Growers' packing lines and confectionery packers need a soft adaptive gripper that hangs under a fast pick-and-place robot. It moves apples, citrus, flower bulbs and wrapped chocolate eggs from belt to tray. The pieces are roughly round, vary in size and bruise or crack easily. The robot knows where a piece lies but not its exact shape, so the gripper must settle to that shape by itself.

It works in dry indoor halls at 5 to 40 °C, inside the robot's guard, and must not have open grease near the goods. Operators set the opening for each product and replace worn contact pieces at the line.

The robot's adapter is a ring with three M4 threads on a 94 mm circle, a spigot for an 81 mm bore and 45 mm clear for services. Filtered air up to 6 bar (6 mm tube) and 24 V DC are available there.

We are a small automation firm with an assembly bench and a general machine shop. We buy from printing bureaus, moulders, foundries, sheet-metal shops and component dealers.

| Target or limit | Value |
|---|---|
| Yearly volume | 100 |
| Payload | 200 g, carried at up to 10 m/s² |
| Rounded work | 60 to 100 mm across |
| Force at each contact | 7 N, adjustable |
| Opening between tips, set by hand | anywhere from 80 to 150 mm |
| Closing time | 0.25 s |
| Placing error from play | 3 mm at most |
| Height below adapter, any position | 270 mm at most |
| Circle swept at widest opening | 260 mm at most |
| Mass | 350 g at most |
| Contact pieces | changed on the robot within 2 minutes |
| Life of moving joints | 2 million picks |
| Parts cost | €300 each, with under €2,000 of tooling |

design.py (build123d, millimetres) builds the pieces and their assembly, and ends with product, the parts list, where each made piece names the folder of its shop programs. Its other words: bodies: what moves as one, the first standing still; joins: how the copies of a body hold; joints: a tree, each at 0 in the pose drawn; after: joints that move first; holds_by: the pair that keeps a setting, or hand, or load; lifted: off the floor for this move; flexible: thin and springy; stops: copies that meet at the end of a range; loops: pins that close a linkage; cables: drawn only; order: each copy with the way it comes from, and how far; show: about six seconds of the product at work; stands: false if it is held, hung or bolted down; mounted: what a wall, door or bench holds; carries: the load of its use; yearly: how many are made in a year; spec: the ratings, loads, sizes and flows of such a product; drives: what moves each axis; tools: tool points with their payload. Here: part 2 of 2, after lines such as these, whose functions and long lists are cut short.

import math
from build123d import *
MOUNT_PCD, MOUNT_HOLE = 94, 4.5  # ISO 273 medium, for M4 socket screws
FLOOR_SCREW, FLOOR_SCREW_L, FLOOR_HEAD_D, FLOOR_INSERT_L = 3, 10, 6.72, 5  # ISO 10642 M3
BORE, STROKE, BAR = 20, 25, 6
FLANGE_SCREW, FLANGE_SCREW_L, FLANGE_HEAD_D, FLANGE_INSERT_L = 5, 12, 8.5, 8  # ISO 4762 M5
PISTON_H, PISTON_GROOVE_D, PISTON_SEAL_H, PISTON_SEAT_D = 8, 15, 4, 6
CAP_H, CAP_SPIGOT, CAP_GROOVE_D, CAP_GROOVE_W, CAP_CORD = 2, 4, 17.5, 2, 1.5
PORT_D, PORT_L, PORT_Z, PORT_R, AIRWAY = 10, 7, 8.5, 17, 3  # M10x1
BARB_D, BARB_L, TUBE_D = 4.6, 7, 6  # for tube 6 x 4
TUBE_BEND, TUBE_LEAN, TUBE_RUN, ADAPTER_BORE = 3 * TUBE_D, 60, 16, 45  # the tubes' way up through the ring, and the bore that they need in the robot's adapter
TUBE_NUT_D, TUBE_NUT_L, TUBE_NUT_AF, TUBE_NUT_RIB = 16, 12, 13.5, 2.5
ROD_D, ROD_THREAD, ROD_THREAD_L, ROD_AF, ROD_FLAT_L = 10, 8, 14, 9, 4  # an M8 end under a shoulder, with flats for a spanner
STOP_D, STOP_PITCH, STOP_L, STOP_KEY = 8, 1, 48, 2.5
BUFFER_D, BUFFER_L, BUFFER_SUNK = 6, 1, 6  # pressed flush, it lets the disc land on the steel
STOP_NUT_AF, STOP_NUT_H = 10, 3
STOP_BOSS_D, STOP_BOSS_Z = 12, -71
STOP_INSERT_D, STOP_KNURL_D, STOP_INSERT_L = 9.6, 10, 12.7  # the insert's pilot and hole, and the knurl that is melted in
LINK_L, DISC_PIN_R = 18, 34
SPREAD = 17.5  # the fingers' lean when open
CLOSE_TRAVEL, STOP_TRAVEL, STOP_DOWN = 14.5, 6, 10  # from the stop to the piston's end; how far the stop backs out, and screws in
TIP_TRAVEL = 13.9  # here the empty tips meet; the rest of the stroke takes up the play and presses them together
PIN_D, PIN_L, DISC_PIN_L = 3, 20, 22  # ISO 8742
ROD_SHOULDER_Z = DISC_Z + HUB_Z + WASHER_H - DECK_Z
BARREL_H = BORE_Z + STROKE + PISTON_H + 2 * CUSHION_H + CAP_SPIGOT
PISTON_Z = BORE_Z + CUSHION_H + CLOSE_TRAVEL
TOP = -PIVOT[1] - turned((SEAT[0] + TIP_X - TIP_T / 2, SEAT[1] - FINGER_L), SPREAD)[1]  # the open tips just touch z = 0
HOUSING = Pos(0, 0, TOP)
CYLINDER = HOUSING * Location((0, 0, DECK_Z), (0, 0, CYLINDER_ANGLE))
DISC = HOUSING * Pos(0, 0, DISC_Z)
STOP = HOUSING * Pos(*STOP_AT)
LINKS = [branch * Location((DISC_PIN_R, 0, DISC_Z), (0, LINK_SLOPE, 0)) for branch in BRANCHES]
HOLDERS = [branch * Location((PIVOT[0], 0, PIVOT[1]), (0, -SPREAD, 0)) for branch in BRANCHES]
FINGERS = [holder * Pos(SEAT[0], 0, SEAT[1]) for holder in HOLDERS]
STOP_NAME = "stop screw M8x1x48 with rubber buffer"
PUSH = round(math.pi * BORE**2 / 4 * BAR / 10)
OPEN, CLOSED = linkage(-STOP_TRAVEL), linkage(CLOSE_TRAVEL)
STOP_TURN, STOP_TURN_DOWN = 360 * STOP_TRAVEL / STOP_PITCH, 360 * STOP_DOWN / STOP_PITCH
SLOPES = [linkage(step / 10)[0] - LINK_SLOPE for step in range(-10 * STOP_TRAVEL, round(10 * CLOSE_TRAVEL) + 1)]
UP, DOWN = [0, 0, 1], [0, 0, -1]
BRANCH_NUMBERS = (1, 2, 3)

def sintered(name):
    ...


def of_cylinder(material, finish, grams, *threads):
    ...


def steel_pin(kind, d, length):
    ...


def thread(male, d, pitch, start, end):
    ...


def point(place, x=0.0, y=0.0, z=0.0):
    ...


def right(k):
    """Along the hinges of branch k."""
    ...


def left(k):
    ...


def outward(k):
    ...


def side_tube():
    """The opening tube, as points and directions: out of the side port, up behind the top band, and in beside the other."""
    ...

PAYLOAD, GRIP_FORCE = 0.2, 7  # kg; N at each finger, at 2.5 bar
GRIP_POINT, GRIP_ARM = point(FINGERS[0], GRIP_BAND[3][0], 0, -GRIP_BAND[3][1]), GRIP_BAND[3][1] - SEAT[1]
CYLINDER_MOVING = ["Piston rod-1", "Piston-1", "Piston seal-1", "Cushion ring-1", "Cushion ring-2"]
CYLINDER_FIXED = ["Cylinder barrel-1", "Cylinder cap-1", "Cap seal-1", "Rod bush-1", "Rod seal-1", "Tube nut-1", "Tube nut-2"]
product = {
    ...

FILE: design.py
    "pieces": {
        **{name: sintered(name) for name in ("Housing", "Floor", "Drive disc", "Link", "Holder")},
        # 7 N at the third rib presses the gripping band in by 8, swings the ribs 10 to 22 degrees and curls the tip 18 toward the work.
        "Finger": {**sintered("Finger"), "flexible": True},
        "Cylinder barrel": of_cylinder("acetal (POM)", "black plastic", 15, thread(True, PORT_D, 1, [0, PORT_R, PORT_Z], [0, PORT_R + PORT_L, PORT_Z])),
        "Cylinder cap": of_cylinder("acetal (POM)", "black plastic", 3.4, thread(True, PORT_D, 1, [0, 0, CAP_H], [0, 0, CAP_H + PORT_L])),
        "Cap seal": of_cylinder("rubber NBR", "black rubber", 0.1),
        "Rod bush": of_cylinder("acetal (POM)", "white plastic", 0.3),
        "Rod seal": of_cylinder("TPU", "green plastic", 0.2),
        "Tube nut": of_cylinder("acetal (POM)", "#1f86d4 plastic", 1.7, thread(False, PORT_D, 1, [0, 0, 0], [0, 0, PORT_L + 0.5])),
        "Piston": of_cylinder("acetal (POM)", "white plastic", 2.2, thread(False, PISTON_SEAT_D, 1, [0, 0, 0], [0, 0, PISTON_H])),
        "Piston seal": of_cylinder("rubber NBR", "black rubber", 0.5),
        "Cushion ring": of_cylinder("rubber NBR", "black rubber", 0.1),
        "Piston rod": of_cylinder("stainless steel 303", "stainless steel", 35, thread(True, ROD_THREAD, 1.25, [0, 0, ROD_SHOULDER_Z - PISTON_Z - ROD_THREAD_L], [0, 0, ROD_SHOULDER_Z - PISTON_Z]),
                                  thread(True, PISTON_SEAT_D, 1, [0, 0, 0], [0, 0, PISTON_H])),
        "Stop screw": {"bought": STOP_NAME, "material": "stainless steel 303", "finish": "steel", "grams": 14.2, "threads": [thread(True, STOP_D, STOP_PITCH, [0, 0, BUFFER_L], [0, 0, STOP_L])]},
        "Stop buffer": {"bought": STOP_NAME, "material": "rubber NBR", "finish": "black rubber", "grams": 0.2},
        "Stop nut": {"bought": "lock nut M8x1, 10 across flats", "material": "stainless steel 303", "finish": "steel", "grams": 0.9, "threads": [thread(False, STOP_D, STOP_PITCH, [0, 0, 0], [0, 0, STOP_NUT_H])]},
        "Stop insert": {"bought": f"heat-set insert M8x1x{STOP_INSERT_L}, knurl {STOP_KNURL_D} for a hole of {STOP_INSERT_D}", "material": "brass C360", "finish": "brass", "grams": 2.5, "threads": [thread(False, STOP_D, STOP_PITCH, [0, 0, 0], [0, 0, STOP_INSERT_L])]},
        "Rod nut": {"bought": f"ISO4035 M{ROD_THREAD}"},
        "Rod washer": {"bought": f"ISO7089 M{ROD_THREAD}"},
        "Flange screw": {"bought": f"ISO4762 M{FLANGE_SCREW}x{FLANGE_SCREW_L}", "finish": "stainless steel"},
        "Flange insert": {"bought": f"INSERT M{FLANGE_SCREW}x{FLANGE_INSERT_L}"},
        "Floor screw": {"bought": f"ISO10642 M{FLOOR_SCREW}x{FLOOR_SCREW_L}", "finish": "stainless steel"},
        "Floor insert": {"bought": f"INSERT M{FLOOR_SCREW}x{FLOOR_INSERT_L}"},
        "Linkage pin": steel_pin("centre-grooved pin ISO 8742", PIN_D, PIN_L),
        "Disc pin": steel_pin("centre-grooved pin ISO 8742", PIN_D, DISC_PIN_L),
    },
    "bodies": {
        "housing": ["Housing-1", "Floor-1", *CYLINDER_FIXED],
        "rod": [*CYLINDER_MOVING, "Drive disc-1", "Rod washer-1", "Rod washer-2", "Rod nut-1"],
        "stop": ["Stop screw-1", "Stop buffer-1"],
        "lock nut": ["Stop nut-1"],
        **{f"link {k}": [f"Link-{k}", f"Disc pin-{k}", f"Linkage pin-{k}"] for k in BRANCH_NUMBERS},
        **{f"finger {k}": [f"Holder-{k}", f"Linkage pin-{k + 3}", f"Finger-{k}"] for k in BRANCH_NUMBERS},
    },
    "joins": [
        ["Cylinder cap-1", "Cylinder barrel-1", "weld"],
        *[[f"Cushion ring-{k}", "Piston-1", "press"] for k in (1, 2)],
        # The six knurled inserts are melted in with a hot tip, not pressed cold
        ["Stop insert-1", "Housing-1", "press"],
        *[[f"Flange insert-{k}", "Housing-1", "press"] for k in (1, 2)],
        *[[f"Floor insert-{k}", "Housing-1", "press"] for k in BRANCH_NUMBERS],
        *[[f"{pin}-{k}", f"Link-{k}", "press"] for k in BRANCH_NUMBERS for pin in ("Disc pin", "Linkage pin")],
        *[[f"Linkage pin-{k + 3}", f"Holder-{k}", "press"] for k in BRANCH_NUMBERS],
        # A finger is pushed onto its pads with about 35 N, until the barb locks
        *[[f"Finger-{k}", f"Holder-{k}", "snap"] for k in BRANCH_NUMBERS],
        # Medium threadlocker, which a key or spanner undoes
        *[[f"Flange screw-{k}", f"Flange insert-{k}", "glue"] for k in (1, 2)],
        *[[f"Floor screw-{k}", f"Floor insert-{k}", "glue"] for k in BRANCH_NUMBERS],
        ["Rod nut-1", "Piston rod-1", "glue"],
    ],
    "joints": [
        {"name": "grip", "type": "slide", "on": "housing", "moves": "rod", "at": point(DISC), "axis": DOWN, "range": [-STOP_TRAVEL, CLOSE_TRAVEL],
         "lifted": True, "after": {"opening": STOP_TURN}},
        {"name": "opening", "type": "screw", "on": "housing", "moves": "stop", "at": point(STOP, z=STOP_BOSS_Z), "axis": UP, "pitch": STOP_PITCH, "range": [-STOP_TURN_DOWN, STOP_TURN],
         "after": {"lock": STOP_TURN_DOWN + 180, "grip": STOP_DOWN}, "holds_by": ["Stop nut-1", "Stop insert-1"]},
        {"name": "lock", "type": "screw", "on": "stop", "moves": "lock nut", "at": point(STOP, z=STOP_BOSS_Z), "axis": UP, "pitch": STOP_PITCH, "range": [0, STOP_TURN_DOWN + 360], "holds_by": ["Stop nut-1", "Stop insert-1"]},
        *[{"name": f"link {k}", "type": "hinge", "on": "rod", "moves": f"link {k}", "at": point(LINKS[k - 1]), "axis": right(k),
           "range": [min(SLOPES), max(SLOPES)], "after": {"opening": STOP_TURN}} for k in BRANCH_NUMBERS],
        *[{"name": f"finger {k}", "type": "hinge", "on": "housing", "moves": f"finger {k}", "at": point(HOLDERS[k - 1]), "axis": right(k),
           "range": [SPREAD - OPEN[1], SPREAD - CLOSED[1]], "after": {"opening": STOP_TURN}} for k in BRANCH_NUMBERS],
    ],
    "loops": [
        *[{"between": [f"link {k}", f"finger {k}"], "at": point(LINKS[k - 1], LINK_L), "axis": right(k)} for k in BRANCH_NUMBERS],
    ],
    "stops": [
        {"joint": "grip", "at": -STOP_TRAVEL, "between": ["Drive disc-1", "Stop buffer-1"]},
        {"joint": "grip", "at": -STOP_TRAVEL, "between": ["Drive disc-1", "Housing-1"]},
        {"joint": "grip", "at": CLOSE_TRAVEL, "between": ["Cushion ring-1", "Cylinder barrel-1"]},
    ],
    # What the cylinder gives at its 6 bar; the cell's valves set the force used and the speed
    "drives": [{"joint": "grip", "by": ["Cylinder barrel-1", "Piston rod-1"], "rated": PUSH, "peak": PUSH, "speed": 100, "brake": False}],
    "tools": [{"on": "Finger-1", "at": GRIP_POINT, "payload_kg": PAYLOAD}],
    # The closing and the opening tube, as far as the mounting face
    "cables": [
        {"d": TUBE_D, "finish": "clear", "through": [["housing", point(CYLINDER, z=BARREL_H + CAP_H + TUBE_NUT_L), UP], ["housing", point(HOUSING), UP]]},
        {"d": TUBE_D, "finish": "clear", "through": side_tube()},
    ],
    "order": [
        {"put": ["Housing-1"]},
        {"put": ["Flange insert-1", "Flange insert-2"], "from": UP, "travel": 90},
        {"put": ["Stop insert-1"], "from": DOWN, "travel": 60},
        {"put": [f"Floor insert-{k}" for k in BRANCH_NUMBERS], "from": DOWN, "travel": 20},
        {"put": [*CYLINDER_FIXED, *CYLINDER_MOVING], "from": UP, "travel": 120},
        {"put": ["Flange screw-1", "Flange screw-2"], "from": UP, "travel": 90},
        {"put": ["Stop screw-1", "Stop buffer-1"], "from": UP, "travel": 110},
        {"put": ["Stop nut-1"], "from": UP, "travel": 80},
        {"put": ["Rod washer-1"], "from": DOWN, "travel": 45},
        {"group": "linkage", "steps": [
            {"put": ["Drive disc-1"]},
            *[step for k in BRANCH_NUMBERS for step in (
                {"put": [f"Link-{k}"], "from": outward(k), "travel": 20},
                {"put": [f"Disc pin-{k}"], "from": right(k), "travel": 40},
                {"put": [f"Holder-{k}"], "from": DOWN, "travel": 25},
                {"put": [f"Linkage pin-{k}"], "from": left(k), "travel": 25})]]},
        {"put": ["@linkage"], "from": DOWN, "travel": 45},
        {"put": ["Rod washer-2"], "from": DOWN, "travel": 35},
        {"put": ["Rod nut-1"], "from": DOWN, "travel": 35},
        {"put": ["Floor-1"], "from": DOWN, "travel": 20},
        {"put": [f"Floor screw-{k}" for k in BRANCH_NUMBERS], "from": DOWN, "travel": 20},
        *[{"put": [f"Linkage pin-{k + 3}"], "from": right(k), "travel": 40} for k in BRANCH_NUMBERS],
        *[{"put": [f"Finger-{k}"], "from": right(k), "travel": 25} for k in BRANCH_NUMBERS],
    ],
    "show": [
        {"move": {"grip": CLOSE_TRAVEL / 2}, "seconds": 1.2},
        {"move": {"grip": 0}, "seconds": 0.8},
        {"move": {"grip": TIP_TRAVEL}, "seconds": 2},
        {"move": {"grip": 0}, "seconds": 2},
    ],
    "stands": False,
    "mounted": ["Housing-1"],
    "carries": [{"on": [f"Finger-{k}" for k in BRANCH_NUMBERS], "newtons": 9.81 * PAYLOAD}],
    "spec": {
        "grams": 300,
        "size": [None, None, round(TOP)],
        "mates": [["Housing-1", f"PCD {MOUNT_PCD}, on a ring adapter with a clear bore of {ADAPTER_BORE}"]],
        # The three fingers press at once, each with a third of the push, and their side loads on the rod cancel
        "work": [{"drive": "grip", "by": "fluid", "out": f"finger {k}", "travel": round(SPREAD - CLOSED[1]), "newtons": GRIP_FORCE * GRIP_ARM, "rated": PUSH / len(FINGERS)} for k in BRANCH_NUMBERS],
        "loads": [{"in": "Cylinder barrel-1", "bar": BAR}, {"joint": "grip", "newtons": PUSH}, {"on": "Finger-1", "newtons": GRIP_FORCE, "way": outward(1), "at": GRIP_POINT}],
    },
}
